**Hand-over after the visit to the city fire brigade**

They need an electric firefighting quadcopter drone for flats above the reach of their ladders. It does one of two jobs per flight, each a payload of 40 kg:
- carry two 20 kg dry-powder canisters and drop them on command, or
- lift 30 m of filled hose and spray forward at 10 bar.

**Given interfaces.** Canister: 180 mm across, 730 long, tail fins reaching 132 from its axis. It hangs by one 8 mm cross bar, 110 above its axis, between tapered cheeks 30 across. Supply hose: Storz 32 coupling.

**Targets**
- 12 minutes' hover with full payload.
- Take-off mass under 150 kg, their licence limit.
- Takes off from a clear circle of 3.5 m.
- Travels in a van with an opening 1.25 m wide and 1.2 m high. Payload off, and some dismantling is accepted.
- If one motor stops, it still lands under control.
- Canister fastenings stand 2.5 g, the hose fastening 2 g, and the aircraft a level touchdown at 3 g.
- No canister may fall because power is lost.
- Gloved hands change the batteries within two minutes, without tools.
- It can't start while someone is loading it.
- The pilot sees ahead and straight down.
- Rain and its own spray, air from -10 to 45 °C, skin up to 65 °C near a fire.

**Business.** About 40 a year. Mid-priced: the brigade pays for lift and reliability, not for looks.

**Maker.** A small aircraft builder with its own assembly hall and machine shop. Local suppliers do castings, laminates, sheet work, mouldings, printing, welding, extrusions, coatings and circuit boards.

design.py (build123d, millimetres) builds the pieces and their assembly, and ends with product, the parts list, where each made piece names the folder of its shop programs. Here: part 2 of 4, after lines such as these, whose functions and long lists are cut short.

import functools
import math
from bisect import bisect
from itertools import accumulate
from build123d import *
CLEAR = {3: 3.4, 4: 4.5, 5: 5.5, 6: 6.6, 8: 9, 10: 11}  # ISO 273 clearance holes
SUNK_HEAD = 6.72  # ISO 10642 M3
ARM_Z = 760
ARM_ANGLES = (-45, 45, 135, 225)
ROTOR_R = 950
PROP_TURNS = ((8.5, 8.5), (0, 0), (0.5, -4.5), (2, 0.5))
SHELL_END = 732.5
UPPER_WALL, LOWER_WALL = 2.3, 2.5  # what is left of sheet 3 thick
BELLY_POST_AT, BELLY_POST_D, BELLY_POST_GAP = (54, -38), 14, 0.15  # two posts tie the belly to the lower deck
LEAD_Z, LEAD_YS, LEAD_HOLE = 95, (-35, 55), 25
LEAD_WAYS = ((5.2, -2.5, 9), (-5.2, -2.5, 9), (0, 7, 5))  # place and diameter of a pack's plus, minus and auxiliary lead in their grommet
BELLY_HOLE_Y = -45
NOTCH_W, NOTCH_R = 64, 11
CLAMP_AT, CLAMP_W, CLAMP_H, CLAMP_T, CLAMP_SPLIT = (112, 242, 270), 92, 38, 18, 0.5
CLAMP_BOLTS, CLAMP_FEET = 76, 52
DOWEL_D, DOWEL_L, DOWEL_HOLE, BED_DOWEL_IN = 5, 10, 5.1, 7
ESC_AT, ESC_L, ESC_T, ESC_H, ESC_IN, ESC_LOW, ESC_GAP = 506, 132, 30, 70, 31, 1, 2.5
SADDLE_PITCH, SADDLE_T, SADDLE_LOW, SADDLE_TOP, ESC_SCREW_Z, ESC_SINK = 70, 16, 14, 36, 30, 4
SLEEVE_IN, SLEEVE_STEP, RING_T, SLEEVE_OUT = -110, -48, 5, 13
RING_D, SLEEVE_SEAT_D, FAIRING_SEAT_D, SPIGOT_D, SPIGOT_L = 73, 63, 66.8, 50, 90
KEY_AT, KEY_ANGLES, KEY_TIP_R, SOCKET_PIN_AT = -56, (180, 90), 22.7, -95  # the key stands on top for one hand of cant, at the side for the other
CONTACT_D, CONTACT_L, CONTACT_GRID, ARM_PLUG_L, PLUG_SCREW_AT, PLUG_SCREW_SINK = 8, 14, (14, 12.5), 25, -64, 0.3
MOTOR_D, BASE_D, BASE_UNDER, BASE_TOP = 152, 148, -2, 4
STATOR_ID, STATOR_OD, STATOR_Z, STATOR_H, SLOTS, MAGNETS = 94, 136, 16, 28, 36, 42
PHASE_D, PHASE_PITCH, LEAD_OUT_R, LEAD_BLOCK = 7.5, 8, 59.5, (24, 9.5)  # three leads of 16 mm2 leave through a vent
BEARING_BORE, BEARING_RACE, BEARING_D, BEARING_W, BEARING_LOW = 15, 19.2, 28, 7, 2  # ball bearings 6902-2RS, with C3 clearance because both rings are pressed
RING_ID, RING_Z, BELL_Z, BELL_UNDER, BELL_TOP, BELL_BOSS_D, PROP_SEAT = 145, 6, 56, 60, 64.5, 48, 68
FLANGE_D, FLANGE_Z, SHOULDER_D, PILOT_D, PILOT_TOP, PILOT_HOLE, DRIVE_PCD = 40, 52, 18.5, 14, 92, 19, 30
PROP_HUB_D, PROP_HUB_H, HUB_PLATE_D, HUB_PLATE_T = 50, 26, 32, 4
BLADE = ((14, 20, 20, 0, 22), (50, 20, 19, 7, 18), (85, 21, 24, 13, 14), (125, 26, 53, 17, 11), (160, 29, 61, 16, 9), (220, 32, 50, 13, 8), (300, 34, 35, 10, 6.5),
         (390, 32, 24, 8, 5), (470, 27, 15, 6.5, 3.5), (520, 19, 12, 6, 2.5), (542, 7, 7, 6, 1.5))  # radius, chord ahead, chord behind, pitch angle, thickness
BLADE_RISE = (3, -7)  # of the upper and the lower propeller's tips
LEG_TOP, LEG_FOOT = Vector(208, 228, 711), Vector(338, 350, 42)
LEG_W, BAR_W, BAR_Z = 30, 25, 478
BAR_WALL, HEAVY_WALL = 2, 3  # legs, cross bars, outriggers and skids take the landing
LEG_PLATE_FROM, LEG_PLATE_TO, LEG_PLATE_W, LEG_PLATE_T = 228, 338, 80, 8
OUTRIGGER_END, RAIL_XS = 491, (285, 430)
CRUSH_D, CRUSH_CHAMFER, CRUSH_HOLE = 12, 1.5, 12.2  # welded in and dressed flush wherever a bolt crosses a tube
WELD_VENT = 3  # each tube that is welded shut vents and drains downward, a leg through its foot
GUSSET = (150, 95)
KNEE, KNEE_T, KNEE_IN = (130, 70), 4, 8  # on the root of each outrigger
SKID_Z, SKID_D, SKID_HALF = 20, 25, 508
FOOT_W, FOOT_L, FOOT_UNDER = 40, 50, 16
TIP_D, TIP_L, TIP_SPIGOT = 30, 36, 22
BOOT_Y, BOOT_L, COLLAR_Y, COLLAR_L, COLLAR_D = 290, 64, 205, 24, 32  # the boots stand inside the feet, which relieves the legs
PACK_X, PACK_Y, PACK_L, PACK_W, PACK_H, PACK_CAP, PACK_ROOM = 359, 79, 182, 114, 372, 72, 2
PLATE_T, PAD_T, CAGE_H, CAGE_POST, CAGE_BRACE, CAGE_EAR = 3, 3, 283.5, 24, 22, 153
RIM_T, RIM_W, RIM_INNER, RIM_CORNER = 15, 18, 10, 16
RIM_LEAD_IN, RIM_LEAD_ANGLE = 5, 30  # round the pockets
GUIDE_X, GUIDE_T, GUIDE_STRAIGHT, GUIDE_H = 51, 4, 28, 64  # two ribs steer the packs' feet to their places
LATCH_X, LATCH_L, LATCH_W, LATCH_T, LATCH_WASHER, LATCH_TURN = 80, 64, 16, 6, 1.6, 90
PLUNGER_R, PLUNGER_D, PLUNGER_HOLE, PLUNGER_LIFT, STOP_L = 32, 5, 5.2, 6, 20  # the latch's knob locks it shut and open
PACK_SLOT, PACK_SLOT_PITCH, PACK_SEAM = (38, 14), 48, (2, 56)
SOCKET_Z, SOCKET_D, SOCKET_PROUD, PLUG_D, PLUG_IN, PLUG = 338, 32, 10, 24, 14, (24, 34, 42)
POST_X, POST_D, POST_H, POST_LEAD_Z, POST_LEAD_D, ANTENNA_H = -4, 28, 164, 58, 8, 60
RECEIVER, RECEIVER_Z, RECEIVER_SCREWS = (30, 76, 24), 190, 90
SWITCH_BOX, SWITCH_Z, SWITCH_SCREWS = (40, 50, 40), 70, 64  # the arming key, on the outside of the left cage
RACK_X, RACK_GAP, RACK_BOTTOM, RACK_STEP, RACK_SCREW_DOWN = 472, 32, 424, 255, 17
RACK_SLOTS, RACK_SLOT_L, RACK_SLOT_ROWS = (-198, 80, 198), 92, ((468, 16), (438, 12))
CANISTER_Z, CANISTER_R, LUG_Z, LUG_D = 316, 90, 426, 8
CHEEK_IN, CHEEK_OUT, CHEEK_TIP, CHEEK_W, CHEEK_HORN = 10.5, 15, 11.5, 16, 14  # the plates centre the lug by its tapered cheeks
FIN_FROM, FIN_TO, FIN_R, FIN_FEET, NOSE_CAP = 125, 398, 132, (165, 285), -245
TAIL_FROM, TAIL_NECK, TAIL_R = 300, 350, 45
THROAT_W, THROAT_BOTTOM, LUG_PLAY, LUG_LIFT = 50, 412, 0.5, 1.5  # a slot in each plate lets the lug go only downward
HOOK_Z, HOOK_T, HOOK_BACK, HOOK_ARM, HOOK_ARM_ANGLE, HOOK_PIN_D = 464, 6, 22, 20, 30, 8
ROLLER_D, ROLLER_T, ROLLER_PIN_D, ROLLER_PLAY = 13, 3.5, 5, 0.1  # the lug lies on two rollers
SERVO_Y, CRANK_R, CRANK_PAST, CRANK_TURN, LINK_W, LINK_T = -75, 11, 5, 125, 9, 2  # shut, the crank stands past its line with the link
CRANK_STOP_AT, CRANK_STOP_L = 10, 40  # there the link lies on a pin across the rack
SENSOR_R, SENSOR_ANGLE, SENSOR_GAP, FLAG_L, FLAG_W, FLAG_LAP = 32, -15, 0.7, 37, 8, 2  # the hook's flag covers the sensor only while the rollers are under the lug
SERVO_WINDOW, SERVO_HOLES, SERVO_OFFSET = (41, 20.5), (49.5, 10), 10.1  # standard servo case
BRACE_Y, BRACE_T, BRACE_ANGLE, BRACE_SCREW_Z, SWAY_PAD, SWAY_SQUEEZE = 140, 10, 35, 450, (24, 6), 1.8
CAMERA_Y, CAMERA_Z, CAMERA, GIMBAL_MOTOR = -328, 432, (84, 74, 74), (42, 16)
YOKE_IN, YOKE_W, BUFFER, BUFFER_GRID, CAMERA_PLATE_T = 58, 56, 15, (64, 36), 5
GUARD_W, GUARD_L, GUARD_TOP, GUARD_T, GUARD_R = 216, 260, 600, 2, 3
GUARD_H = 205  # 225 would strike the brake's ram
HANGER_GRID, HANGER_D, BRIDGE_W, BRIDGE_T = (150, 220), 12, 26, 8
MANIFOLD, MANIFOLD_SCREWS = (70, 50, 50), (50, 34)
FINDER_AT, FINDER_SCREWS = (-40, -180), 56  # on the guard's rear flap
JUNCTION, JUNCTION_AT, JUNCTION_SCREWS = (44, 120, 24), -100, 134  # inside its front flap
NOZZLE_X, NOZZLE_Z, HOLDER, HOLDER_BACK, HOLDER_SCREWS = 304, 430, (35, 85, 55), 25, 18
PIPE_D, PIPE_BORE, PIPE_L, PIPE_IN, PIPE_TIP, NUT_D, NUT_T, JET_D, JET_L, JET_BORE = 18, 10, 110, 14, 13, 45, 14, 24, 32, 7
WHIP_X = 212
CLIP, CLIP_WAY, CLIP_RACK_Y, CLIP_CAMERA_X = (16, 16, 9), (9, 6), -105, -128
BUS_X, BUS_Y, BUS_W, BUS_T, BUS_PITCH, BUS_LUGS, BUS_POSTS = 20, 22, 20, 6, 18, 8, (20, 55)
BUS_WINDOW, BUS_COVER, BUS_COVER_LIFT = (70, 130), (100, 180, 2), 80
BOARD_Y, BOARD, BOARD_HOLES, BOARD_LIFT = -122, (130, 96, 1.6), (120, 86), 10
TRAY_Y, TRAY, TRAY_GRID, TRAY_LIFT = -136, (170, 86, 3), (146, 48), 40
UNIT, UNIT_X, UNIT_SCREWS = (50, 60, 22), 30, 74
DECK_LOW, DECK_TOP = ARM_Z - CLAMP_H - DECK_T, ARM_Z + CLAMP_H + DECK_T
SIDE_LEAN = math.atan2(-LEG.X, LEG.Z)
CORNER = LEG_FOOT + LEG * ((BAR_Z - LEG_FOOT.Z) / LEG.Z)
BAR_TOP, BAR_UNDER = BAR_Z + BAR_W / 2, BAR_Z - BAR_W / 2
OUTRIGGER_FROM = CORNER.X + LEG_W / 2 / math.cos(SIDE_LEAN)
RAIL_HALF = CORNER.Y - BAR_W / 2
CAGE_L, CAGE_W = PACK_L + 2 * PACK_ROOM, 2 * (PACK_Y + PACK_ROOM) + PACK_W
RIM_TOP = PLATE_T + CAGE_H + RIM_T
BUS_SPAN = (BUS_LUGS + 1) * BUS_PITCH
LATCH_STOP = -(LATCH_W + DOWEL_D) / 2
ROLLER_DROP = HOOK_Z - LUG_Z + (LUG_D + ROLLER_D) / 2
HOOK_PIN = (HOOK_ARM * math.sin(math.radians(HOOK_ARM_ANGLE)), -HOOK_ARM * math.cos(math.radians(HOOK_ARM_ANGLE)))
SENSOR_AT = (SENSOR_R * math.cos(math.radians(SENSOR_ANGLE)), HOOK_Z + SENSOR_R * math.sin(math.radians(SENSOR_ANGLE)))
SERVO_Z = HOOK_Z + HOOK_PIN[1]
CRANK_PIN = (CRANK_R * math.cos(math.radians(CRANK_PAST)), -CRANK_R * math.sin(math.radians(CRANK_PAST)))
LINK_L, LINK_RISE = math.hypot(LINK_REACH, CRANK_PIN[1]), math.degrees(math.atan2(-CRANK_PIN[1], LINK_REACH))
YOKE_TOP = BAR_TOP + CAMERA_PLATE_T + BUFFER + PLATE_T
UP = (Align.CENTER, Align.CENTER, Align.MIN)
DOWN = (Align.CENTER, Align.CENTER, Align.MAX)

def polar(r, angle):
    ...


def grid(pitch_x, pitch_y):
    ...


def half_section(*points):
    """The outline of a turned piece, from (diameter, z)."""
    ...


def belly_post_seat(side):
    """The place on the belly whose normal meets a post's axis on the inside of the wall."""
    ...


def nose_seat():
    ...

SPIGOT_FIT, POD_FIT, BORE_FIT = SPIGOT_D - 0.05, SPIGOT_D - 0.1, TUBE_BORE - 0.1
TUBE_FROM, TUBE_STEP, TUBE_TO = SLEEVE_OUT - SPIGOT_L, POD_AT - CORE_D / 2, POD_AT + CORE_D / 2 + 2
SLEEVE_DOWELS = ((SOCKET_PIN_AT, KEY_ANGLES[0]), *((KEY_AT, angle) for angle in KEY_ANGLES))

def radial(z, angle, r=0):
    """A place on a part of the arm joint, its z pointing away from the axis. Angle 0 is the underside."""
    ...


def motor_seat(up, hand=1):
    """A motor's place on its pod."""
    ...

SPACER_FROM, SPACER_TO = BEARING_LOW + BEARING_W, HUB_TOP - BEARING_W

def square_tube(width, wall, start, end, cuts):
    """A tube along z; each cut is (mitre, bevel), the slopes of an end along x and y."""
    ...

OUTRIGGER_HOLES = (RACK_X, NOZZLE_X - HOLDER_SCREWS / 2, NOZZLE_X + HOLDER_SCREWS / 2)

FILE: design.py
def make_outrigger():
    with BuildPart() as bar:
        add(square_tube(BAR_W, HEAVY_WALL, OUTRIGGER_FROM, OUTRIGGER_END, [(-SIDE_LEAN, 0), (0, 0)]))
        with Locations(*[Pos(0, 0, z) * Rot(0, 90, 0) for z in OUTRIGGER_HOLES]):
            Cylinder(CRUSH_HOLE / 2, 2 * BAR_W, mode=Mode.SUBTRACT)
    return bar.part


def make_rail():
    with BuildPart() as bar:
        add(square_tube(BAR_W, BAR_WALL, -RAIL_HALF, RAIL_HALF, [(0, 0), (0, 0)]))
        with Locations(*[Pos(0, 0, z) * Rot(0, 90, 0) for z in (CAGE_EAR, -CAGE_EAR)]):
            Cylinder(CRUSH_HOLE / 2, 2 * BAR_W, mode=Mode.SUBTRACT)
        with Locations(Rot(0, 90, 0)):
            Cylinder(WELD_VENT / 2, BAR_W, align=DOWN, mode=Mode.SUBTRACT)
    return bar.part


def make_crush_tube():
    with BuildPart() as tube:
        Cylinder(CRUSH_D / 2, BAR_W)
        chamfer(tube.edges().filter_by(GeomType.CIRCLE), CRUSH_CHAMFER)
        Hole(CLEAR[6] / 2)
    return tube.part


def make_gusset():
    long, short = GUSSET
    with BuildPart() as gusset:
        with BuildSketch():
            Polygon((12, 0), (long, 0), (long, 14), (40, short), (0, short), (0, 12), align=None)
            with Locations((34, 36)):
                Circle(20, mode=Mode.SUBTRACT)
            with Locations((86, 26)):
                Circle(14, mode=Mode.SUBTRACT)
        extrude(amount=PLATE_T)
    return gusset.part


def make_knee():
    """Its origin is the corner between the leg's outer face and the outrigger's top."""
    long, high = KNEE
    up_leg = lambda z: (-z * math.tan(SIDE_LEAN), z)
    with BuildPart() as knee:
        with BuildSketch():
            Polygon((10, 0), (long, 0), (long, 6), (up_leg(high)[0] + 8, high), up_leg(high), up_leg(10), align=None)
        extrude(amount=KNEE_T)
    return knee.part


def make_leg_plate():
    with BuildPart() as plate:
        with BuildSketch():
            with Locations(((LEG_PLATE_FROM + LEG_PLATE_TO) / 2, 0)):
                RectangleRounded(LEG_PLATE_TO - LEG_PLATE_FROM, LEG_PLATE_W, 12)
            with Locations(*[(r, side * CLAMP_FEET / 2) for r in CLAMP_AT[1:] for side in (1, -1)]):
                Circle(3.75, mode=Mode.SUBTRACT)
        extrude(amount=LEG_PLATE_T)
    return plate.part


def foot_blank():
    top = LEG_FOOT.Z - SKID_Z
    with BuildPart() as foot:
        with BuildSketch() as outline:
            with Locations((0, (top - FOOT_UNDER) / 2)):
                Rectangle(FOOT_W, top + FOOT_UNDER)
            with Locations((0, -SKID_D)):
                SlotCenterToCenter(2 * SKID_D, SKID_D + 0.1, rotation=90, mode=Mode.SUBTRACT)
            chamfer(outline.vertices().group_by(Axis.Y)[0], 1.5)
        extrude(amount=FOOT_L / 2, both=True)
    return foot.part


def make_foot():
    with BuildPart() as foot:
        add(foot_blank())
        with Locations(Rot(0, 90, 0)):
            Cylinder(CLEAR[5] / 2, FOOT_W, align=UP, mode=Mode.SUBTRACT)
            Cylinder(2.5, FOOT_W, align=DOWN, mode=Mode.SUBTRACT)
        with Locations(Rot(-90, 0, 0)):
            Cylinder(WELD_VENT / 2, FOOT_W, align=UP, mode=Mode.SUBTRACT)
    return foot.part


def make_skid():
    with BuildPart() as skid:
        Cylinder(SKID_D / 2, 2 * SKID_HALF)
        Hole(SKID_D / 2 - HEAVY_WALL)
        with Locations(*[Pos(0, 0, z) * Rot(0, 90, 0) for z in (LEG_FOOT.Y, -LEG_FOOT.Y)]):
            Cylinder(3, 2 * SKID_D, mode=Mode.SUBTRACT)
    return skid.part


TIP_FIT, TIP_CONE, TIP_NOSE = SKID_D - 2 * HEAVY_WALL - 0.2, 8, 12


def make_skid_tip():
    with BuildPart() as tip:
        revolve(half_section((0, -TIP_SPIGOT), (TIP_FIT - 2, -TIP_SPIGOT), (TIP_FIT, -TIP_SPIGOT + 2), (TIP_FIT, 0), (SKID_D + 1, 0), (TIP_D, TIP_CONE), (TIP_D, TIP_L), (0, TIP_L)), Axis.Z)
        fillet(tip.edges().filter_by(GeomType.CIRCLE).sort_by(Axis.Z)[-1], TIP_NOSE)
    return tip.part


def rubber_ring(d, length):
    with BuildPart() as ring:
        Cylinder(d / 2, length)
        Hole(SKID_D / 2)
    return ring.part


def make_skid_boot():
    return rubber_ring(2 * SKID_Z, BOOT_L)


def make_skid_collar():
    return rubber_ring(COLLAR_D, COLLAR_L)


# ---------------------------------------------------------------- battery cages

def cage_bolts():
    return [(x - PACK_X, y) for x in RAIL_XS for y in (-CAGE_EAR, CAGE_EAR)]


def make_cage_floor():
    with BuildPart() as floor:
        with BuildSketch():
            RectangleRounded(CAGE_L + 2 * PLATE_T + 4, 2 * CAGE_EAR + 20, 8)
            with GridLocations(0, 2 * PACK_Y, 1, 2):
                RectangleRounded(PACK_L - 50, PACK_W - 44, 12, mode=Mode.SUBTRACT)
            with Locations(*cage_bolts()):
                Circle(3.75, mode=Mode.SUBTRACT)
        extrude(amount=PLATE_T)
    return floor.part


def make_cage_end():
    width = CAGE_L + 2 * PLATE_T
    with BuildPart() as end:
        with BuildSketch(mode=Mode.PRIVATE) as windows:
            Rectangle(width - 2 * CAGE_POST, CAGE_H - 2 * CAGE_POST)
            Rectangle(2 * CAGE_H, CAGE_BRACE, rotation=-math.degrees(math.atan2(CAGE_H - 2 * CAGE_POST, width - 2 * CAGE_POST)), mode=Mode.SUBTRACT)
            fillet(windows.vertices(), 4)
        with BuildSketch():
            Rectangle(width, CAGE_H)
            add(windows.sketch, mode=Mode.SUBTRACT)
        extrude(amount=PLATE_T)
    return end.part


def cage_side_screws():
    return [(0, z - CAGE_H / 2 + end * pitch / 2) for z, pitch in ((RECEIVER_Z, RECEIVER_SCREWS), (SWITCH_Z, SWITCH_SCREWS)) for end in (1, -1)]


def make_cage_side():
    window = CAGE_W / 2 - CAGE_POST - 16
    with BuildPart() as side:
        with BuildSketch():
            Rectangle(CAGE_W, CAGE_H)
            with GridLocations(window + 38, 0, 2, 1):
                RectangleRounded(window, CAGE_H - 2 * CAGE_POST, 5, mode=Mode.SUBTRACT)
            with Locations(*cage_side_screws()):
                Circle(1.5, mode=Mode.SUBTRACT)
        extrude(amount=PLATE_T)
    return side.part


def make_cage_divider():
    with BuildPart() as divider:
        with BuildSketch():
            Rectangle(CAGE_L, CAGE_POST)
        extrude(amount=PLATE_T)
    return divider.part


def make_pack_guide():
    """It stands astride the divider."""
    half = PACK_Y - PACK_W / 2 - PACK_ROOM
    with BuildPart() as guide:
        with BuildSketch():
            Polygon((-half, 0), (half, 0), (half, GUIDE_STRAIGHT), (2, GUIDE_H), (-2, GUIDE_H), (-half, GUIDE_STRAIGHT), align=None)
            Rectangle(PLATE_T + 0.4, 2 * CAGE_POST + 0.4, mode=Mode.SUBTRACT)
        extrude(amount=GUIDE_T)
    return guide.part


RIM_POCKET, RIM_LEAD_DEEP = (CAGE_L, PACK_W + 2 * PACK_ROOM, 8), RIM_LEAD_IN / math.tan(math.radians(RIM_LEAD_ANGLE))


def latch_holes():
    """The stop pin's, and the two that the plunger drops into."""
    return [(LATCH_X + x, y) for x, y in ((LATCH_STOP, LATCH_STOP), polar(PLUNGER_R, -LATCH_TURN / 2), polar(PLUNGER_R, LATCH_TURN / 2))]


def cage_rim_blank():
    with BuildPart() as rim:
        with BuildSketch() as outline:
            with Locations(((RIM_W - RIM_INNER) / 2, 0)):
                Rectangle(CAGE_L + RIM_W + RIM_INNER, CAGE_W + 2 * RIM_W)
            chamfer(outline.vertices().group_by(Axis.X)[0], RIM_CORNER)  # clear of the arms' roots
            fillet(outline.vertices().group_by(Axis.X)[-1], 10)
            with GridLocations(0, 2 * PACK_Y, 1, 2):
                RectangleRounded(*RIM_POCKET, mode=Mode.SUBTRACT)
        extrude(amount=RIM_T)
    return rim.part


def make_cage_rim():
    with BuildPart() as rim:
        add(cage_rim_blank())
        with BuildSketch(Plane.XY.offset(RIM_T - RIM_LEAD_DEEP)):
            with GridLocations(0, 2 * PACK_Y, 1, 2):
                RectangleRounded(*RIM_POCKET)
        extrude(amount=RIM_LEAD_DEEP, taper=-RIM_LEAD_ANGLE, mode=Mode.SUBTRACT)
        for at, d in zip([(POST_X, 0), (LATCH_X, 0), *latch_holes()], (CLEAR[10], 6, DOWEL_D, PLUNGER_HOLE, PLUNGER_HOLE)):
            with Locations((*at, RIM_T)):
                Hole(d / 2)
    return rim.part


def make_pack_pad():
    with BuildPart() as pad:
        with BuildSketch():
            RectangleRounded(PACK_L - 8, PACK_W - 8, 8)
            RectangleRounded(PACK_L - 46, PACK_W - 40, 12, mode=Mode.SUBTRACT)
        extrude(amount=PAD_T)
    return pad.part


def make_pack_latch():
    """Shut, its bar lies in a slot of either pack; its tail carries the knob out past them."""
    with BuildPart() as latch:
        with BuildSketch():
            SlotOverall(LATCH_L, LATCH_W, rotation=90)
            with Locations(polar(PLUNGER_R / 2, -LATCH_TURN / 2)):
                SlotCenterToCenter(PLUNGER_R, LATCH_W, rotation=-LATCH_TURN / 2)
            Circle(4.15, mode=Mode.SUBTRACT)
            with Locations(polar(PLUNGER_R, -LATCH_TURN / 2)):
                Circle(4, mode=Mode.SUBTRACT)
        extrude(amount=LATCH_T)
    return latch.part


def make_antenna_post():
    with BuildPart() as post:
        Cylinder(POST_D / 2, POST_H, align=UP)
        Hole(4.25)
        Cylinder(5, 18, align=UP, mode=Mode.SUBTRACT)
        with Locations((0, 0, POST_H)):
            Hole(5, 18)
        with Locations(Pos(0, 0, POST_LEAD_Z) * Rot(0, 90, 0)):  # the aerial lead leaves here
            Cylinder(POST_LEAD_D / 2, POST_D, align=UP, mode=Mode.SUBTRACT)
    return post.part


# ---------------------------------------------------------------- release racks; flat pieces lie with x along the rack and y up

def make_rack_plate():
    end = CORNER.Y + BAR_W / 2
    with BuildPart() as plate:
        with BuildSketch():
            with Locations((0, (BAR_UNDER + RACK_BOTTOM) / 2 - 0.25)):
                RectangleRounded(2 * end, BAR_UNDER - RACK_BOTTOM - 0.5, 4)
            with Locations((0, BAR_UNDER)):
                RectangleRounded(2 * RACK_STEP, 2 * BAR_W, 4)
            with Locations((0, RACK_BOTTOM)):
                RectangleRounded(THROAT_W, 2 * (RACK_BOTTOM - THROAT_BOTTOM), 4)
            with Locations((0, (LUG_Z + LUG_LIFT - LUG_PLAY + THROAT_BOTTOM) / 2)):
                SlotCenterToCenter(LUG_Z + LUG_LIFT - LUG_PLAY - THROAT_BOTTOM, LUG_D + 2 * LUG_PLAY, rotation=90, mode=Mode.SUBTRACT)
            with Locations((0, THROAT_BOTTOM)):  # lead-in
                Rectangle(14, 14, rotation=45, mode=Mode.SUBTRACT)
            for z, high in RACK_SLOT_ROWS:
                with Locations(*[(x, z) for x in RACK_SLOTS]):
                    SlotOverall(RACK_SLOT_L, high, mode=Mode.SUBTRACT)
            with Locations((SERVO_Y - SERVO_OFFSET, SERVO_Z)):
                Rectangle(*SERVO_WINDOW, mode=Mode.SUBTRACT)
                with Locations(*grid(*SERVO_HOLES)):
                    Circle(1.5, mode=Mode.SUBTRACT)
            with Locations((0, HOOK_Z)):
                Circle(HOOK_PIN_D / 2, mode=Mode.SUBTRACT)
            with Locations(crank_stop()):
                Circle(DOWEL_D / 2, mode=Mode.SUBTRACT)
            with Locations(SENSOR_AT):
                Circle(4, mode=Mode.SUBTRACT)
            with Locations(*rack_screws()):
                Circle(CLEAR[5] / 2, mode=Mode.SUBTRACT)
        extrude(amount=PLATE_T)
    return plate.part


def rack_screws():
    return [(side * y, z) for y, z in ((CORNER.Y, BAR_UNDER - RACK_SCREW_DOWN), (BRACE_Y, BRACE_SCREW_Z)) for side in (-1, 1)]


def crank_stop():
    """The pin's place in the rack plates, under the link of a shut hook."""
    place = (Pos(SERVO_Y + CRANK_PIN[0], SERVO_Z + CRANK_PIN[1]) * Rot(0, 0, LINK_RISE) * Pos(CRANK_STOP_AT, -(LINK_W + DOWEL_D) / 2)).position
    return place.X, place.Y


def make_rack_block():
    with BuildPart() as block:
        Box(RACK_GAP, BAR_W, BAR_W, align=DOWN)
        Hole(3, 14.5)
        with Locations(*[Pos(side * RACK_GAP / 2, 0, -RACK_SCREW_DOWN) * Rot(0, 90 * side, 0) for side in (1, -1)]):
            Hole(2.5, 10.5)
    return block.part


def make_sway_brace():
    """About the canister's axis."""
    seat, shoulder = CANISTER_R + SWAY_PAD[1] - SWAY_SQUEEZE, RACK_BOTTOM - CANISTER_Z
    foot = lambda along: tuple(Vector(along, seat).rotate(Axis.Z, -BRACE_ANGLE))[:2]
    right = [(RACK_GAP / 2, shoulder + 36), (RACK_GAP / 2, shoulder), (RACK_GAP / 2 + 10, shoulder), (RACK_GAP / 2 + 14, shoulder + 6), (48, shoulder + 2), (74, shoulder - 24), foot(SWAY_PAD[0] / 2 + 1), foot(-SWAY_PAD[0] / 2 - 1), (22, seat - 1)]
    with BuildPart() as brace:
        with BuildSketch():
            Polygon(*right[::-1], *[(-x, y) for x, y in right], align=None)
        extrude(amount=BRACE_T)
        with Locations(*[Pos(side * RACK_GAP / 2, BRACE_SCREW_Z - CANISTER_Z, BRACE_T / 2) * Rot(0, 90 * side, 0) for side in (1, -1)]):
            Hole(2.5, 10.5)
    return brace.part


def make_sway_pad():
    with BuildPart() as pad:
        Box(SWAY_PAD[0], BRACE_T, SWAY_PAD[1], align=UP)
    return pad.part


def make_hook():
    """About its pin. The rollers stand plumb under it, so that the load doesn't turn the hook."""
    eye, throat = ROLLER_D / 2 - 1, LUG_D / 2 + LUG_LIFT + 1
    lug = LUG_Z + LUG_LIFT - HOOK_Z
    with BuildPart() as hook:
        with BuildSketch():
            Polygon((-9, 4), (-HOOK_BACK, lug + 11), (-HOOK_BACK, lug), (-12, 2 - ROLLER_DROP - eye), (0, -ROLLER_DROP - eye), (0, lug + throat + 1), (HOOK_PIN[0] + 3, HOOK_PIN[1]), (6, 0), align=None)
            Circle(11)
            with Locations(HOOK_PIN, (0, -ROLLER_DROP)):
                Circle(eye)
            with Locations(Rot(0, 0, SENSOR_ANGLE) * Pos(FLAG_L / 2, FLAG_LAP - FLAG_W / 2)):  # the sensor's flag
                RectangleRounded(FLAG_L, FLAG_W, 1)
            with Locations((0, lug)):
                Circle(throat, mode=Mode.SUBTRACT)
            for at, d in (((0, 0), 10), (HOOK_PIN, 3), ((0, -ROLLER_DROP), ROLLER_PIN_D)):
                with Locations(at):
                    Circle(d / 2, mode=Mode.SUBTRACT)
        extrude(amount=HOOK_T)
    return hook.part


def make_hook_roller():
    with BuildPart() as roller:
        Cylinder(ROLLER_D / 2, ROLLER_T, align=UP)
        Hole((ROLLER_PIN_D + ROLLER_PLAY) / 2)
    return roller.part


def make_hook_link():
    with BuildPart() as link:
        with BuildSketch():
            SlotCenterToCenter(LINK_L, LINK_W)
            with GridLocations(LINK_L, 0, 2, 1):
                Circle(2.05, mode=Mode.SUBTRACT)
        extrude(amount=LINK_T)
    return link.part


PIN_GRIP, ROLLER_GRIP, CLIP_SLOT = RACK_GAP + 2 * PLATE_T + 0.3, HOOK_T + 2 * (ROLLER_T + 2 * ROLLER_PLAY), 0.75


def clevis_pin(d, grip, head, groove, tail):
    with BuildPart() as pin:
        Cylinder(d / 2 - 0.02, grip + tail, align=DOWN)
        chamfer(pin.edges().sort_by(Axis.Z)[0], 0.5)
        Cylinder(head[0] / 2, head[1], align=UP)
        with BuildSketch(Plane.XY.offset(-grip)):
            Circle(d)
            Circle(groove / 2, mode=Mode.SUBTRACT)
        extrude(amount=-CLIP_SLOT, mode=Mode.SUBTRACT)
    return pin.part


def make_hook_pin():
    return clevis_pin(HOOK_PIN_D, PIN_GRIP, (12, 3), 6, 3.5)  # DIN 6799 6


def make_roller_pin():
    return clevis_pin(ROLLER_PIN_D, ROLLER_GRIP, (8, 1.5), 4, 2.2)  # DIN 6799 4


SPACER_D, SPACER_L = 14, (RACK_GAP - HOOK_T) / 2 - 0.2


def make_hook_spacer():
    with BuildPart() as spacer:
        Cylinder(SPACER_D / 2, SPACER_L, align=UP)
        Hole(HOOK_PIN_D / 2 + 0.1)
    return spacer.part


# ---------------------------------------------------------------- camera mount

def make_camera_plate():
    back = -CORNER.Y + BAR_W / 2 - 4 - CAMERA_Y
    front = BUFFER_GRID[1] / 2 + 12
    with BuildPart() as plate:
        with BuildSketch():
            with Locations((0, (back - front) / 2)):
                RectangleRounded(BUFFER_GRID[0] + 24, back + front, 8)
            Circle(12, mode=Mode.SUBTRACT)
            with Locations(*grid(*BUFFER_GRID)):
                Circle(2, mode=Mode.SUBTRACT)
        extrude(amount=CAMERA_PLATE_T)
    return plate.part


def channel(inside, depth, t, r):
    """The section of a bent U that opens downward, its top on y = 0."""
    with BuildSketch() as section:
        with Locations((0, -depth)):
            RectangleRounded(inside + 2 * t, 2 * depth, r + t)
            RectangleRounded(inside, 2 * (depth - t), r, mode=Mode.SUBTRACT)
            Rectangle(2 * inside, 2 * depth, align=(Align.CENTER, Align.MAX), mode=Mode.SUBTRACT)
    return section.sketch


YOKE_DROP, YOKE_BEND, YOKE_CORNER, GIMBAL_PCD = YOKE_TOP - CAMERA_Z, 3, 20, 26


def make_camera_yoke():
    with BuildPart() as yoke:
        extrude(Plane.XZ * channel(2 * YOKE_IN, YOKE_DROP + YOKE_W / 2, PLATE_T, YOKE_BEND), amount=YOKE_W / 2, both=True)
        fillet(yoke.edges().filter_by(Axis.X).group_by(Axis.Z)[0], YOKE_CORNER)
        with Locations(*grid(*BUFFER_GRID)):
            Hole(CLEAR[4] / 2, 2 * PLATE_T)
        with Locations(Pos(0, 0, -YOKE_DROP) * Rot(0, 90, 0)):
            Cylinder(4, 3 * YOKE_IN, mode=Mode.SUBTRACT)
            with PolarLocations(GIMBAL_PCD / 2, 4, 45):
                Cylinder(CLEAR[3] / 2, 2 * YOKE_IN, align=DOWN, mode=Mode.SUBTRACT)
    return yoke.part


# ---------------------------------------------------------------- spray gear

GUARD_CORNER = 20


def make_hose_guard():
    with BuildPart() as guard:
        extrude(Plane.YZ * channel(GUARD_L - 2 * GUARD_T, GUARD_H, GUARD_T, GUARD_R), amount=GUARD_W / 2, both=True)
        fillet(guard.edges().filter_by(Axis.Y).group_by(Axis.Z)[0], GUARD_CORNER)
        with Locations(*grid(*HANGER_GRID), *grid(*MANIFOLD_SCREWS)):
            Hole(CLEAR[6] / 2, 2 * GUARD_T)
        with Locations((0, BELLY_HOLE_Y)):
            Hole(LEAD_HOLE / 2, 2 * GUARD_T)
        with Locations(Plane.XZ.offset(-GUARD_L / 2)):
            with Locations(FINDER_AT):
                with GridLocations(FINDER_SCREWS, 0, 2, 1):
                    Cylinder(CLEAR[3] / 2, 4 * GUARD_T, mode=Mode.SUBTRACT)
        with Locations(Plane.XZ.offset(GUARD_L / 2)):
            with Locations(*[(side * JUNCTION_SCREWS / 2, JUNCTION_AT) for side in (1, -1)]):
                Cylinder(CLEAR[3] / 2, 4 * GUARD_T, mode=Mode.SUBTRACT)
    return guard.part


def make_bridge():
    """Carries the hanging hose from the manifold to the hangers."""
    with BuildPart() as bridge:
        with BuildSketch() as outline:
            Rectangle(HANGER_GRID[0], MANIFOLD[1] + 4)
            with GridLocations(HANGER_GRID[0], 0, 2, 1):
                Rectangle(BRIDGE_W, HANGER_GRID[1] + BRIDGE_W)
            fillet(outline.vertices(), 10)
            with Locations(*grid(*HANGER_GRID), *grid(*MANIFOLD_SCREWS)):
                Circle(CLEAR[6] / 2, mode=Mode.SUBTRACT)
        extrude(amount=BRIDGE_T)
    return bridge.part


HANGER_L = DECK_LOW - GUARD_TOP - BRIDGE_T


def make_hanger():
    with BuildPart() as hanger:
        Cylinder(HANGER_D / 2, HANGER_L, align=UP)
        Cylinder(3, 16, align=UP, mode=Mode.SUBTRACT)
        with Locations((0, 0, HANGER_L)):
            Hole(3, 16)
    return hanger.part


INLET_D, PORT_DRILL, PORT_THREAD = 27, 16.5, 16  # M27 x 2 for the valve, M18 x 1.5 for hose tails and pipes
PIPE_THREADS = (PIPE_IN + NUT_T + 3, PIPE_TIP + 3)


def make_manifold():
    length, _, height = MANIFOLD
    with BuildPart() as manifold:
        Box(*MANIFOLD, align=DOWN)
        with Locations(*grid(*MANIFOLD_SCREWS)):
            Hole(3, 15)
        with Locations(*[Pos(side * length / 2, 0, -height / 2) * Rot(0, 90 * side, 0) for side in (1, -1)]):
            CounterBoreHole(PORT_DRILL / 2, PIPE_D / 2, PORT_THREAD, length / 2)
        with Locations(Pos(0, 0, -height) * Rot(180, 0, 0)):
            CounterBoreHole(INLET_D / 2 - 1, INLET_D / 2, PORT_THREAD, height / 2 + 1)
    return manifold.part


def make_nozzle_holder():
    """Its origin is on the outrigger's underside."""
    width, length, height = HOLDER
    with BuildPart() as holder:
        with Locations((0, HOLDER_BACK - length / 2, 0)):
            Box(*HOLDER, align=DOWN)
        with GridLocations(HOLDER_SCREWS, 0, 2, 1):
            Hole(3, 15)
        with Locations(Pos(0, HOLDER_BACK, NOZZLE_Z - BAR_UNDER) * Rot(-90, 0, 0), Pos(0, HOLDER_BACK - length, NOZZLE_Z - BAR_UNDER) * Rot(90, 0, 0)):
            CounterBoreHole(PORT_DRILL / 2, PIPE_D / 2, PORT_THREAD + 1, length / 2)
    return holder.part


def make_nozzle_pipe():
    with BuildPart() as pipe:
        revolve(half_section((PIPE_BORE, 0), (PIPE_D - 2, 0), (PIPE_D, 1), (PIPE_D, PIPE_L - 1), (PIPE_D - 2, PIPE_L), (PIPE_BORE, PIPE_L)), Axis.Z)
    return pipe.part


def make_nozzle_nut():
    with BuildPart() as nut:
        revolve(half_section((PIPE_D, 0), (NUT_D, 0), (NUT_D, NUT_T - 4), (NUT_D - 8, NUT_T), (PIPE_D, NUT_T)), Axis.Z)
    return nut.part


def make_jet():
    with BuildPart() as jet:
        revolve(half_section((PIPE_D, 0), (JET_D, 0), (JET_D, JET_L - 10), (JET_D - 6, JET_L), (JET_BORE, JET_L), (JET_BORE, PIPE_TIP + 9.7), (PORT_DRILL, PIPE_TIP + 8), (PORT_DRILL, PIPE_TIP + 3), (PIPE_D, PIPE_TIP + 3)), Axis.Z)
    return jet.part


# ---------------------------------------------------------------- electrics

def make_busbar():
    with BuildPart() as bar:
        with BuildSketch():
            RectangleRounded(BUS_W, BUS_SPAN + BUS_PITCH, 3)
            with GridLocations(0, BUS_PITCH, 1, BUS_LUGS):
                Circle(3, mode=Mode.SUBTRACT)
            with GridLocations(0, BUS_SPAN, 1, 2):
                Circle(CLEAR[6] / 2, mode=Mode.SUBTRACT)
        extrude(amount=BUS_T)
    return bar.part


def make_busbar_cover():
    with BuildPart() as cover:
        with BuildSketch():
            RectangleRounded(*BUS_COVER[:2], 10)
            with GridLocations(0, BUS_SPAN, 1, 2):
                Circle(CLEAR[4] / 2, mode=Mode.SUBTRACT)
        extrude(amount=BUS_COVER[2])
    return cover.part


def make_power_board():
    with BuildPart() as board:
        Box(*BOARD, align=UP)
        with Locations(*grid(*BOARD_HOLES)):
            Hole(1.6)
    return board.part


def make_tray():
    with BuildPart() as tray:
        with BuildSketch():
            RectangleRounded(*TRAY[:2], 8)
            with Locations(*grid(*TRAY_GRID)):
                Circle(CLEAR[4] / 2, mode=Mode.SUBTRACT)
            with Locations(*grid(2 * UNIT_X, UNIT_SCREWS)):
                Circle(1.5, mode=Mode.SUBTRACT)
            with GridLocations(2 * UNIT_X, 0, 2, 1):
                RectangleRounded(34, 46, 8, mode=Mode.SUBTRACT)
        extrude(amount=TRAY[2])
    return tray.part


# ---------------------------------------------------------------- bought units

def make_stator_core():
    with BuildPart() as core:
        with BuildSketch(Plane.XY.offset(STATOR_Z)):
            Circle(STATOR_ID / 2 + 5)
            with PolarLocations(STATOR_OD / 2 - 9.5, SLOTS):
                Rectangle(16, 4.2)
            with PolarLocations(STATOR_OD / 2 - 1.15, SLOTS):
                Rectangle(2, 9)
            Circle(STATOR_ID / 2, mode=Mode.SUBTRACT)
        extrude(amount=STATOR_H)
    return core.part


def make_winding():
    with BuildPart() as winding:
        with BuildSketch(Plane.XY.offset(STATOR_Z - 7)):
            Circle(STATOR_OD / 2 - 6)
            Circle(STATOR_OD / 2 - 12, mode=Mode.SUBTRACT)
        extrude(amount=3)
        with Locations((0, 0, STATOR_Z + STATOR_H / 2)):
            with PolarLocations(STATOR_OD / 2 - 9, SLOTS):
                Box(12, 8.6, STATOR_H + 9)
                Box(12, 4.2, STATOR_H, mode=Mode.SUBTRACT)
        with BuildSketch(Plane.XY.offset(BASE_UNDER)):  # the three leads are potted in this block
            with Locations((-LEAD_OUT_R, 0)):
                SlotOverall(*LEAD_BLOCK, rotation=90)
        extrude(amount=STATOR_Z - 5 - BASE_UNDER)
    return winding.part


def make_magnet_ring():
    with BuildPart() as ring:
        with Locations((0, 0, RING_Z)):
            Cylinder(MOTOR_D / 2, BELL_Z - RING_Z, align=UP)
            Cylinder(RING_ID / 2, BELL_Z - RING_Z, align=UP, mode=Mode.SUBTRACT)
        with Locations((0, 0, STATOR_Z)):
            with PolarLocations(STATOR_OD / 2 + 2.85, MAGNETS):
                Box(4.5, 8, STATOR_H, align=UP)
    return ring.part


def blade_section(radius, ahead, behind, pitch, thick, hand, rise):
    """An aerofoil across the blade that lies along y; hand 1 turns clockwise from above."""
    chord, slope = ahead + behind, math.radians(pitch)
    root = max(1 - radius / BLADE[2][0], 0)

    def point(u, side):
        shape = root * 2 * math.sqrt(u * (1 - u)) + (1 - root) * 2.6 * math.sqrt(u) * (1 - u)
        along, high = ahead - u * chord, side * (thick / 2 * shape + 0.25 * u) + (1 - root) * 0.12 * chord * u * (1 - u)
        return Vector(hand * (along * math.cos(slope) - high * math.sin(slope)), radius, along * math.sin(slope) + high * math.cos(slope) + rise * min(radius / BLADE[4][0], 1))

    back, belly = [Edge.make_spline([point((k / 6) ** 2, side) for k in range(7)], parameters=list(range(7))) for side in (1, -1)]
    return Wire([back, Edge.make_line(back @ 1, belly @ 1), belly])


def make_propeller(hand):
    blade = Solid.make_loft([blade_section(*row, hand, BLADE_RISE[hand < 0]) for row in BLADE])
    with BuildPart() as propeller:
        Cylinder(PROP_HUB_D / 2, PROP_HUB_H)
        with PolarLocations(0, 2):
            add(blade)
        Hole(PILOT_D / 2)
        with Locations((0, 0, -hand * PROP_HUB_H / 2)):  # the heads of the bell's screws drive it
            with PolarLocations(DRIVE_PCD / 2, 4, 45):
                Cylinder(3.6, 9, mode=Mode.SUBTRACT)
    return propeller.part


def make_speed_controller():
    with BuildPart() as esc:
        with BuildSketch(Plane.XY.offset(ESC_LOW)):
            with Locations((0, ESC_IN + ESC_T / 2)):
                RectangleRounded(ESC_L, ESC_T, NOTCH_R - ESC_GAP)
        extrude(amount=ESC_H)
        fillet(esc.edges().group_by(Axis.Z)[-1], 4)
        with Locations(*[Pos(x * SADDLE_PITCH / 2, ESC_IN + ESC_T, ESC_SCREW_Z) * Rot(-90, 0, 0) for x in (1, -1)]):
            CounterBoreHole(CLEAR[4] / 2, 4, ESC_SINK)
    return esc.part


def make_arm_plug():
    with BuildPart() as plug:
        with Locations((0, 0, TUBE_FROM)):
            Cylinder(BORE_FIT / 2, ARM_PLUG_L, align=UP)
            with GridLocations(*CONTACT_GRID, 2, 3):
                Cylinder(CONTACT_D / 2 - 0.02, CONTACT_L, align=DOWN)
        chamfer([edge for end in (0, -1) for edge in plug.edges().group_by(Axis.Z)[end]], 1)
        with Locations(radial(PLUG_SCREW_AT, -90, BORE_FIT / 2)):
            Hole(1.5, 5)
    return plug.part


def make_arm_socket():
    with BuildPart() as socket:
        with Locations((0, 0, SLEEVE_IN)):
            Cylinder(POD_FIT / 2, TUBE_FROM - 0.5 - SLEEVE_IN, align=UP)
        with Locations((0, 0, TUBE_FROM - 0.5)):
            with GridLocations(*CONTACT_GRID, 2, 3):
                CounterSinkHole(CONTACT_D / 2, CONTACT_D / 2 + 1, CONTACT_L + 1, 90)
        with Locations(radial(SOCKET_PIN_AT, KEY_ANGLES[0], POD_FIT / 2)):
            Hole(DOWEL_HOLE / 2, 3)
    return socket.part


LATCH_Z = RIM_TOP - PLATE_T - PAD_T + LATCH_WASHER

def make_pack_case():
    with BuildPart() as case:
        with BuildSketch():
            RectangleRounded(PACK_L, PACK_W, 10)
            with GridLocations(34, PACK_W, 5, 2):
                Rectangle(12, 5, mode=Mode.SUBTRACT)
            with GridLocations(PACK_L, 30, 2, 3):
                Rectangle(5, 8, mode=Mode.SUBTRACT)
        extrude(amount=PACK_H - PACK_CAP - 10)
        with BuildSketch(Plane.XY.offset(PACK_H - PACK_CAP - 10)):
            RectangleRounded(PACK_L, PACK_W, 10)
        extrude(amount=PACK_CAP + 10)
        chamfer(case.edges().group_by(Axis.Z)[-1], 5)
        with Locations(*[(LATCH_X, y * PACK_W / 2, LATCH_Z - 1.5) for y in (1, -1)]):  # slots for the latch
            Box(54, 24, LATCH_T + 3, align=UP, mode=Mode.SUBTRACT)
        with Locations(*[(PACK_L / 2, y * PACK_SLOT_PITCH / 2, PACK_H - 28) for y in (1, -1)]):
            Box(8, *PACK_SLOT, mode=Mode.SUBTRACT)
        with Locations(*[(0, y * PACK_W / 2, PACK_H) for y in (1, -1)]):  # the seam of the cap's halves
            Box(PACK_SEAM[0], 2, PACK_SEAM[1], align=DOWN, mode=Mode.SUBTRACT)
        with Locations((0, 0, PACK_H)):
            Box(PACK_L - 24, 26, 3, align=DOWN, mode=Mode.SUBTRACT)
            with Locations((18, 32)):
                Box(76, 20, 2, align=DOWN, mode=Mode.SUBTRACT)
            with Locations((-6, -34)):
                Box(76, 14, 1, align=DOWN, mode=Mode.SUBTRACT)
        with Locations(Pos(-PACK_L / 2 - SOCKET_PROUD, 0, SOCKET_Z) * Rot(0, 90, 0)):
            Cylinder(SOCKET_D / 2, 2 * SOCKET_PROUD, align=UP)
            Cylinder(PLUG_D / 2 + 0.1, PLUG_IN + 1, align=UP, mode=Mode.SUBTRACT)
            with Locations((-PLUG_D / 2, 0)):  # keyway
                Box(4.2, 4.2, PLUG_IN + 1, align=UP, mode=Mode.SUBTRACT)
    return case.part


def make_pack_plug():
    """About the socket's mouth; its leads leave at the top."""
    with BuildPart() as plug:
        Box(*PLUG, align=(Align.MAX, Align.CENTER, Align.CENTER))
        fillet(plug.edges().filter_by(Axis.X), 6)
        with Locations(Rot(0, 90, 0)):
            Cylinder(PLUG_D / 2, PLUG_IN, align=UP)
            with Locations((-PLUG_D / 2, 0)):
                Box(4, 4, PLUG_IN, align=UP)
    return plug.part


def make_pack_handle():
    half = PACK_L / 2 - 14
    with BuildPart() as handle:
        with BuildSketch(Plane.XZ):
            with BuildLine():
                Polyline((half - 22, 4), (half - 22, -3), (half, -3), (half, 7), (half - 22, 9))
                ThreePointArc((half - 22, 9), (0, 17), (22 - half, 9))
                Polyline((22 - half, 9), (-half, 7), (-half, -3), (22 - half, -3), (22 - half, 4))
                ThreePointArc((22 - half, 4), (0, 12), (half - 22, 4))
            make_face()
        extrude(amount=11, both=True)
    return handle.part


def make_pack_panel():
    with BuildPart() as panel:
        with Locations((18, 32)):
            Box(76, 20, 2, align=DOWN)
            with Locations((25, 0)):
                Cylinder(7, 1.5, align=UP)
            with Locations((-10, 0)):
                with GridLocations(10, 0, 4, 1):
                    Box(5, 9, 1, mode=Mode.SUBTRACT)
    return panel.part


def make_canister():
    """Along y, about its own axis, with its lug above the origin."""
    r, lug = CANISTER_R, LUG_Z - CANISTER_Z
    with BuildPart() as canister:
        with BuildSketch():
            with BuildLine():
                Polyline((r, TAIL_FROM), (r, NOSE_CAP), (0, NOSE_CAP), (0, FIN_TO), (TAIL_R, FIN_TO), (TAIL_R, TAIL_NECK))
                Spline((TAIL_R, TAIL_NECK), (r, TAIL_FROM), tangents=((1, -0.2), (0, -1)))
            make_face()
        revolve(axis=Axis.Y)
        with BuildSketch(Plane.XZ):
            Polygon((CHEEK_IN, r - 6), (CHEEK_OUT, r - 6), (CHEEK_OUT, lug + LUG_D / 2), (CHEEK_TIP, lug + CHEEK_HORN), (CHEEK_IN, lug + CHEEK_HORN), align=None)
            mirror(about=Plane.YZ)
        extrude(amount=CHEEK_W / 2, both=True)
        with Locations(Pos(0, 0, lug) * Rot(0, 90, 0)):
            Cylinder(LUG_D / 2, RACK_GAP + 2 * PLATE_T + 4)
    return canister.part


def make_canister_nose():
    r = CANISTER_R
    with BuildPart() as nose:
        with BuildSketch():
            with BuildLine():
                Polyline((0, NOSE_CAP - 85), (0, NOSE_CAP), (r, NOSE_CAP), (r, NOSE_CAP - 15))
                EllipticalCenterArc((0, NOSE_CAP - 15), r, 70, start_angle=-90, arc_size=90)
            make_face()
        revolve(axis=Axis.Y)
    return nose.part


def make_canister_fin():
    """On two feet; it points up from the canister's axis."""
    with BuildPart() as fin:
        with Locations(*[Pos(0, y, 0) * Rot(90, 0, 0) for y in FIN_FEET]):
            Cylinder(CANISTER_R + 3, 22)
        Box(70, 2 * FIN_TO, FIN_R, align=UP, mode=Mode.INTERSECT)
        with Locations((0, (FIN_FROM + FIN_TO) / 2, 0)):
            Box(3, FIN_TO - FIN_FROM, FIN_R, align=UP)
        Cylinder(CANISTER_R, 3 * FIN_TO, rotation=(90, 0, 0), mode=Mode.SUBTRACT)
    return fin.part


def make_servo_case():
    with BuildPart() as case:
        with Locations((-SERVO_OFFSET, 0, 10)):
            Box(40.4, 20, 36.7, align=DOWN)
        with BuildSketch():
            with Locations((-SERVO_OFFSET, 0)):
                RectangleRounded(54.5, 20, 1.6)
                with Locations(*grid(*SERVO_HOLES)):
                    Circle(1.8, mode=Mode.SUBTRACT)
        extrude(amount=2.5)
        with Locations((0, 0, 10)):
            Cylinder(6.5, 1.6, align=UP)
        with Locations((0, 0, 11.6)):
            Hole(3, 6)
    return case.part


def make_servo_horn():
    with BuildPart() as horn:
        with BuildSketch(Plane.XY.offset(12)):
            with Locations((CRANK_R / 2, 0)):
                SlotCenterToCenter(CRANK_R, 9)
            with Locations((CRANK_R, 0)):
                Circle(1.5, mode=Mode.SUBTRACT)
        extrude(amount=4)
        with Locations((0, 0, 5.65)):
            Cylinder(2.95, 7, align=UP)
    return horn.part


TRUNNION_X = YOKE_IN + PLATE_T + 1.3 - 10  # seat of a shoulder screw 6 x 10


def make_camera():
    """About its tilt axis, x; it looks along -y."""
    with BuildPart() as camera:
        Box(*CAMERA)
        fillet(camera.edges().filter_by(Axis.X), 14)
        for x, z, d in ((20, -10, 34), (-20, -12, 24), (2, 18, 16)):  # zoom lens, thermal lens, laser rangefinder
            with Locations(Pos(x, -CAMERA[1] / 2 + 4, z) * Rot(90, 0, 0)):
                Cylinder(d / 2, 10, align=UP)
                with Locations((0, 0, 10)):
                    Hole(d / 2 - 2.5, 2.5)
        with Locations(Rot(0, 90, 0)):
            Cylinder(9, TRUNNION_X, align=UP)
            with Locations((0, 0, TRUNNION_X)):
                Hole(2.5, 12)
            Cylinder(GIMBAL_MOTOR[0] / 2, YOKE_IN - GIMBAL_MOTOR[1] / 2 - 0.3, align=DOWN)
            with Locations((0, 0, GIMBAL_MOTOR[1] / 2 - YOKE_IN + 0.3)):
                Cylinder(8, 8, align=UP, mode=Mode.SUBTRACT)
    return camera.part


def make_gimbal_stator():
    with BuildPart() as stator:
        Cylinder(GIMBAL_MOTOR[0] / 2, GIMBAL_MOTOR[1] / 2, align=UP)
        Cylinder(7.97, GIMBAL_MOTOR[1] + 0.25, align=UP)
        with PolarLocations(GIMBAL_PCD / 2, 4, 45):
            Cylinder(1.5, 6.5, align=UP, mode=Mode.SUBTRACT)
    return stator.part


def boxed_unit(size, pitch, screw, ribs=0):
    """An electronic unit that stands on z = 0, with two ears along y."""
    with BuildPart() as unit:
        with BuildSketch():
            RectangleRounded(*size[:2], 4)
        extrude(amount=size[2])
        chamfer(unit.edges().group_by(Axis.Z)[-1], 1.5)
        with BuildSketch():
            SlotCenterToCenter(pitch, 11, rotation=90)
            with GridLocations(0, pitch, 1, 2):
                Circle(screw / 2, mode=Mode.SUBTRACT)
        extrude(amount=3)
        if ribs:
            with Locations((0, 0, size[2])):
                with GridLocations(6, 0, ribs, 1):
                    Box(3, size[1] - 12, 6, mode=Mode.SUBTRACT)
    return unit.part


def make_rangefinder():
    with BuildPart() as finder:
        add(boxed_unit((34, 44, 26), FINDER_SCREWS, 3))
        with Locations(*[Pos(17, y, 14) * Rot(0, 90, 0) for y in (-10, 10)]):
            Cylinder(8, 8)
    return finder.part


def make_valve():
    """Its outlet thread points up from z = 0; below are both halves of the hose's coupling."""
    with BuildPart() as valve:
        revolve(half_section((20, 14), (INLET_D, 14), (INLET_D, 0), (46, 0), (46, -14), (58, -20), (58, -70), (46, -76), (46, -82), (70, -82), (70, -108), (42, -108), (42, -128), (30, -128), (30, -80), (20, -70)), Axis.Z)
        with Locations(Pos(0, 20, -45) * Rot(-90, 0, 0)):
            Cylinder(17, 56, align=UP)
    return valve.part


def make_hose_tail():
    with BuildPart() as tail:
        revolve(half_section((10, -12), (PIPE_D, -12), (PIPE_D, 0), (16, 7), (16, 10), (22, 10), (22, 35), (10, 35)), Axis.Z)
        with BuildSketch():
            RegularPolygon(12, 6, major_radius=False)
            Circle(5, mode=Mode.SUBTRACT)
        extrude(amount=7)
    return tail.part


def make_cable_clip():
    """Cables pass along x, at half its height."""
    with BuildPart() as clip:
        Box(*CLIP, align=UP)
        with Locations((0, 0, CLIP[2] / 2)):
            Box(CLIP[0], *CLIP_WAY, mode=Mode.SUBTRACT)
    return clip.part


def make_whip():
    with BuildPart() as whip:
        Cylinder(3, BAR_W + 9, align=UP)
        Cylinder(8, 40, align=DOWN)
        with Locations(Pos(0, 0, -36) * Rot(-7, 4, 0)):
            Cone(3, 5, 290, align=DOWN)
    return whip.part


def make_lug():
    """A tube lug for M6; its barrel points along x."""
    with BuildPart() as lug:
        with BuildSketch():
            with Locations((5, 0)):
                SlotOverall(23, 13)
            Circle(3.2, mode=Mode.SUBTRACT)
        extrude(amount=2.5)
        with Locations(Pos(13, 0, 6) * Rot(0, 90, 0)):
            Cylinder(5.5, 18, align=UP)
    return lug.part


def turned(*points):
    """A plain round part, from (diameter, z)."""
    with BuildPart() as part:
        revolve(half_section(*points), Axis.Z)
    return part.part


def ring(bore, outside, height):
    return turned((bore, 0), (outside, 0), (outside, height), (bore, height))


def block(*size):
    with BuildPart() as part:
        Box(*size, align=UP)
    return part.part


def grommet(bore, waist):
    return turned((bore, 2), (31, 2), (31, 0), (waist, 0), (waist, -2.5), (29, -2.5), (27, -4.5), (bore, -4.5))


def make_open_grommet():
    return grommet(19, LEAD_HOLE)


def make_grommet():
    """It is slit to each bore, so that leads are laid in with their ends on; it seals on them."""
    with BuildPart() as plug:
        add(grommet(0, LEAD_HOLE + 0.08))
        with Locations((0, 0, -UPPER_WALL / 2)):  # a sealing bead round the waist
            Torus(LEAD_HOLE / 2 + 0.1, 0.5)
        for x, y, d in LEAD_WAYS:
            with Locations((x, y, 2)):
                Hole(d / 2)
    return plug.part


def dowel(length):
    return turned((0, 0), (DOWEL_D - 1, 0), (DOWEL_D, 0.5), (DOWEL_D, length - 0.5), (DOWEL_D - 1, length), (0, length))


def make_plunger():
    """It stands on the latch's underside."""
    bore = PLUNGER_D + 0.05
    with BuildPart() as body:
        add(turned((bore, 0), (8, 0), (8, LATCH_T), (9, LATCH_T), (9, 16), (bore, 16)))
        with BuildSketch(Plane.XY.offset(LATCH_T)):
            RegularPolygon(5, 6, major_radius=False)
            Circle(4, mode=Mode.SUBTRACT)
        extrude(amount=4)
    return body.part


def make_plunger_knob():
    return turned((0, -PLUNGER_LIFT), (PLUNGER_D - 1, -PLUNGER_LIFT), (PLUNGER_D, 0.5 - PLUNGER_LIFT), (PLUNGER_D, 16), (11, 16), (11, 24), (18, 28), (18, 32), (15, 34), (0, 34))


def make_arming_switch():
    with BuildPart() as switch:
        add(boxed_unit(SWITCH_BOX, SWITCH_SCREWS, CLEAR[3]))
        with Locations((0, 0, SWITCH_BOX[2])):
            add(turned((19, 0), (30, 0), (30, 5.5), (27, 7), (19, 7)))
    return switch.part


def make_buffer():
    return turned((0, -6), (4, -6), (4, 0), (BUFFER, 0), (BUFFER, BUFFER), (4, BUFFER), (4, BUFFER - 5), (0, BUFFER - 5))


def make_antenna():
    return turned((4, -12), (10, -12), (10, 0), (POST_D, 0), (POST_D, ANTENNA_H - 3), (POST_D - 6, ANTENNA_H), (0, ANTENNA_H), (0, -8), (4, -8))


def make_key():
    with BuildPart() as key:
        Cylinder(9.4, 7, align=UP)
        with BuildSketch(Plane.YZ):
            with Locations((0, 28)):
                RectangleRounded(24, 20, 7)
            Rectangle(8, 20, align=(Align.CENTER, Align.MIN))
        extrude(amount=1, both=True)
    return key.part


PLUG_FIT = BAR_W - 2 * HEAVY_WALL + 0.08


def make_tube_plug():
    with BuildPart() as plug:
        Box(BAR_W, BAR_W, 4, align=UP)
        chamfer(plug.edges().group_by(Axis.Z)[-1], 1.5)
        Box(PLUG_FIT, PLUG_FIT, 11, align=DOWN)
    return plug.part


def make_o_ring():
    with BuildPart() as o_ring:
        Torus(SPIGOT_D / 2 + 0.8, 1)
    return o_ring.part


def e_clip(groove, outside):
    with BuildPart() as clip:
        add(ring(groove, outside, 0.7))
        Box(outside, 0.85 * groove, 2, align=(Align.MIN, Align.CENTER, Align.CENTER), mode=Mode.SUBTRACT)
    return clip.part


# ---------------------------------------------------------------- standard fasteners

CAP_HEADS = {3: (5.5, 2.5), 4: (7, 3), 5: (8.5, 4), 6: (10, 5), 8: (13, 6), 10: (16, 8)}  # head, key
WASHER_M4, WASHER_M5 = (4.3, 9, 0.8), (5.3, 10, 1)  # ISO 7089
BUTTON_HEADS = {3: (5.7, 2), 4: (7.6, 2.5), 5: (9.5, 3), 6: (10.5, 4), 8: (14, 5)}


def socket_screw(outline, key, top, depth):
    with BuildPart() as screw:
        revolve(half_section(*outline), Axis.Z)
        with BuildSketch(Plane.XY.offset(top)):
            RegularPolygon(key / 2, 6, major_radius=False)
        extrude(amount=-depth, mode=Mode.SUBTRACT)
    return screw.part


@functools.cache
def cap(d, length):
    head, key = CAP_HEADS[d]
    return socket_screw(((0, -length), (0.8 * d, -length), (d, 0.1 * d - length), (d, 0), (head, 0), (head, 0.9 * d), (head - 0.2 * d, d), (0, d)), key, d, d / 2)


@functools.cache
def button(d, length):
    head, key = BUTTON_HEADS[d]
    return socket_screw(((0, -length), (0.8 * d, -length), (d, 0.1 * d - length), (d, 0), (head, 0), (head, 0.08 * d), (0.8 * head, 0.36 * d), (1.3 * key, 0.55 * d), (0, 0.55 * d)), key, 0.55 * d, 0.33 * d)


@functools.cache
def sunk_m3(length):
    return socket_screw(((0, -length), (2.4, -length), (3, 0.3 - length), (3, (3 - SUNK_HEAD) / 2), (SUNK_HEAD, 0), (0, 0)), 2, 0, 1.1)


@functools.cache
def shoulder_screw(d, thread, shoulder, length, head, high):
    return socket_screw(((0, -length - thread), (d, -length - thread), (d, -length), (shoulder, -length), (shoulder, 0), (head, 0), (head, high), (0, high)), shoulder / 2, high, 0.6 * high)


@functools.cache
def hexagon(d, flats, height):
    """A nut or a standoff, tapped through."""
    with BuildPart() as part:
        with BuildSketch():
            RegularPolygon(flats / 2, 6, major_radius=False)
            Circle(d / 2, mode=Mode.SUBTRACT)
        extrude(amount=height)
    return part.part


# ---------------------------------------------------------------- cable ways

def cable(d, *corners, finish="black rubber", bodies=("frame", "frame")):
    """A cable along straight runs, rounded at the corners."""
    corners = [Vector(*corner) for corner in corners]
    ways = [(b - a).normalized() for a, b in zip(corners, corners[1:])]
    backs = [0, *(3.4 * d * math.tan(math.radians(a.get_angle(b)) / 2) for a, b in zip(ways, ways[1:])), 0]
    runs = [(b - a).length for a, b in zip(corners, corners[1:])]
    room = [min(run / max(a + b, 1), 1) for run, a, b in zip(runs, backs, backs[1:])]
    points = [(corners[0], ways[0])]
    for k in range(1, len(ways)):
        back = backs[k] * min(room[k - 1], room[k])
        points += [(corners[k] - ways[k - 1] * back, ways[k - 1]), (corners[k] + ways[k] * back, ways[k])]
    points.append((corners[-1], ways[-1]))
    points = [point for point, after in zip(points, points[1:]) if (after[0] - point[0]).length > 1] + points[-1:]
    return {"d": d, "finish": finish, "through": [[bodies[k > 0], [round(v, 2) for v in point], [round(v, 3) for v in way]] for k, (point, way) in enumerate(points)]}


def on(place, *points):
    return [(place * Pos(*point)).position for point in points]


if __name__ == "__main__":
    flip, along, ends = Rot(180, 0, 0), Rot(0, 90, 0), (1, -1)
    sides = [Rot(0, 0, 0), Rot(0, 0, 180)]
    middle = Pos(0, 0, ARM_Z)

    arms = [middle * Rot(0, 0, angle) for angle in ARM_ANGLES]
    clamps = [arm * Location(Plane.YZ.offset(r)) for arm in arms for r in CLAMP_AT]
    controllers = [arm * Pos(ESC_AT, 0, 0) * side for arm in arms for side in sides]
    sockets = [arm * Pos(SHELL_END, 0, 0) * along for arm in arms]
    pods = [arm * Pos(ROTOR_R, 0, 0) for arm in arms]
    cores = [pod * Rot(180 * (k % 2), 0, 0) for k, pod in enumerate(pods)]
    motors = [pod * motor_seat(up, (-1) ** k) for k, pod in enumerate(pods) for up in ends]
    rotors = [motor * Rot(0, 0, (-1) ** k * PROP_TURNS[k // 2][k % 2]) for k, motor in enumerate(motors)]
    bearings = [motor * Pos(0, 0, z) for motor in motors for z in (BEARING_LOW, SPACER_TO)]
    hub = Pos(0, 0, PROP_SEAT + PROP_HUB_H / 2)
    belly_seats = [middle * belly_post_seat(end) for end in ends]
    belly_posts = [Pos(end * BELLY_POST_AT[0], BELLY_POST_AT[1], DECK_LOW) * Rot(0, 0, math.degrees(math.atan2(seat.z_axis.direction.Y, seat.z_axis.direction.X))) for end, seat in zip(ends, belly_seats)]
    sleeve_dowels = [socket * radial(at, angle, KEY_TIP_R) for k, socket in enumerate(sockets) for at, angle in (SLEEVE_DOWELS[0], SLEEVE_DOWELS[1 + k % 2])]
    bezel = middle * nose_seat()

    across = lambda y: Location(Plane((0, y, BAR_Z), x_dir=(0, 0, 1), z_dir=(1, 0, 0)))
    lengthwise = lambda x: Location(Plane((x, 0, BAR_Z), x_dir=(0, 0, 1), z_dir=(0, 1, 0)))
    crush_tubes = {**{f"Cross bar-{s + 1}": [side * Pos(WHIP_X, -CORNER.Y, BAR_Z)] for s, side in enumerate(sides)},
                   **{f"Outrigger-{k + 1}": [sides[k // 2] * Pos(x, -ends[k % 2] * CORNER.Y, BAR_Z) for x in OUTRIGGER_HOLES] for k in range(4)},
                   **{f"Rail-{k + 1}": [sides[k // 2] * Pos(RAIL_XS[k % 2], end * CAGE_EAR, BAR_Z) for end in ends] for k in range(4)}}
    skids = [side * Pos(LEG_FOOT.X, 0, SKID_Z) * Location(Plane.XZ) for side in sides]
    feet = [skid * Pos(0, 0, end * LEG_FOOT.Y) * Rot(0, 180, 0) for skid in skids for end in ends]  # the bolts' heads point away from a falling canister
    knee_x = OUTRIGGER_FROM - BAR_W / 2 * math.tan(SIDE_LEAN)

    cages = [side * Pos(PACK_X, 0, BAR_TOP) for side in sides]
    packs = [cage * Pos(0, -end * PACK_Y, PLATE_T + PAD_T) for cage in cages for end in ends]
    plugs = [pack * Pos(-PACK_L / 2 - SOCKET_PROUD, 0, SOCKET_Z) for pack in packs]
    latches = [cage * Pos(LATCH_X, 0, RIM_TOP) for cage in cages]
    plungers = [latch * Pos(*polar(PLUNGER_R, -LATCH_TURN / 2), LATCH_WASHER) for latch in latches]
    posts = [cage * Pos(POST_X, 0, RIM_TOP) for cage in cages]
    switch = cages[1] * Pos(CAGE_L / 2 + PLATE_T, 0, PLATE_T + SWITCH_Z) * Location(Plane.YZ)
    receivers = [cage * Pos(CAGE_L / 2 + PLATE_T, 0, PLATE_T + RECEIVER_Z) * Location(Plane.YZ) for cage in cages]
    wall = PLATE_T + CAGE_H / 2

    racks = [side * Pos(RACK_X, 0, 0) for side in sides]
    flats = [rack * Location(Plane.YZ) for rack in racks]
    cheek = RACK_GAP / 2 + PLATE_T
    servos = [flat * Pos(SERVO_Y, SERVO_Z, -cheek - 2.5) for flat in flats]
    cranks = [servo * Rot(0, 0, -CRANK_PAST) for servo in servos]
    links = [crank * Pos(CRANK_R, 0) * Rot(0, 0, CRANK_PAST + LINK_RISE) for crank in cranks]
    hooks = [flat * Pos(0, HOOK_Z, -HOOK_T / 2) for flat in flats]
    eyes = [flat * Pos(0, HOOK_Z - ROLLER_DROP) for flat in flats]
    rollers = [eye * over * Pos(0, 0, HOOK_T / 2 + ROLLER_PLAY) for eye in eyes for over in (sides[0], flip)]
    braces = [rack * Pos(0, -end * BRACE_Y, CANISTER_Z) for rack in racks for end in ends]
    stores = [Pos(end * RACK_X, 0, CANISTER_Z) for end in ends]

    tilt = Pos(0, CAMERA_Y, CAMERA_Z)
    guard = Pos(0, 0, GUARD_TOP)
    manifold = guard * Pos(0, 0, -GUARD_T)
    holders = [Pos(end * NOZZLE_X, -CORNER.Y, BAR_UNDER) for end in ends]
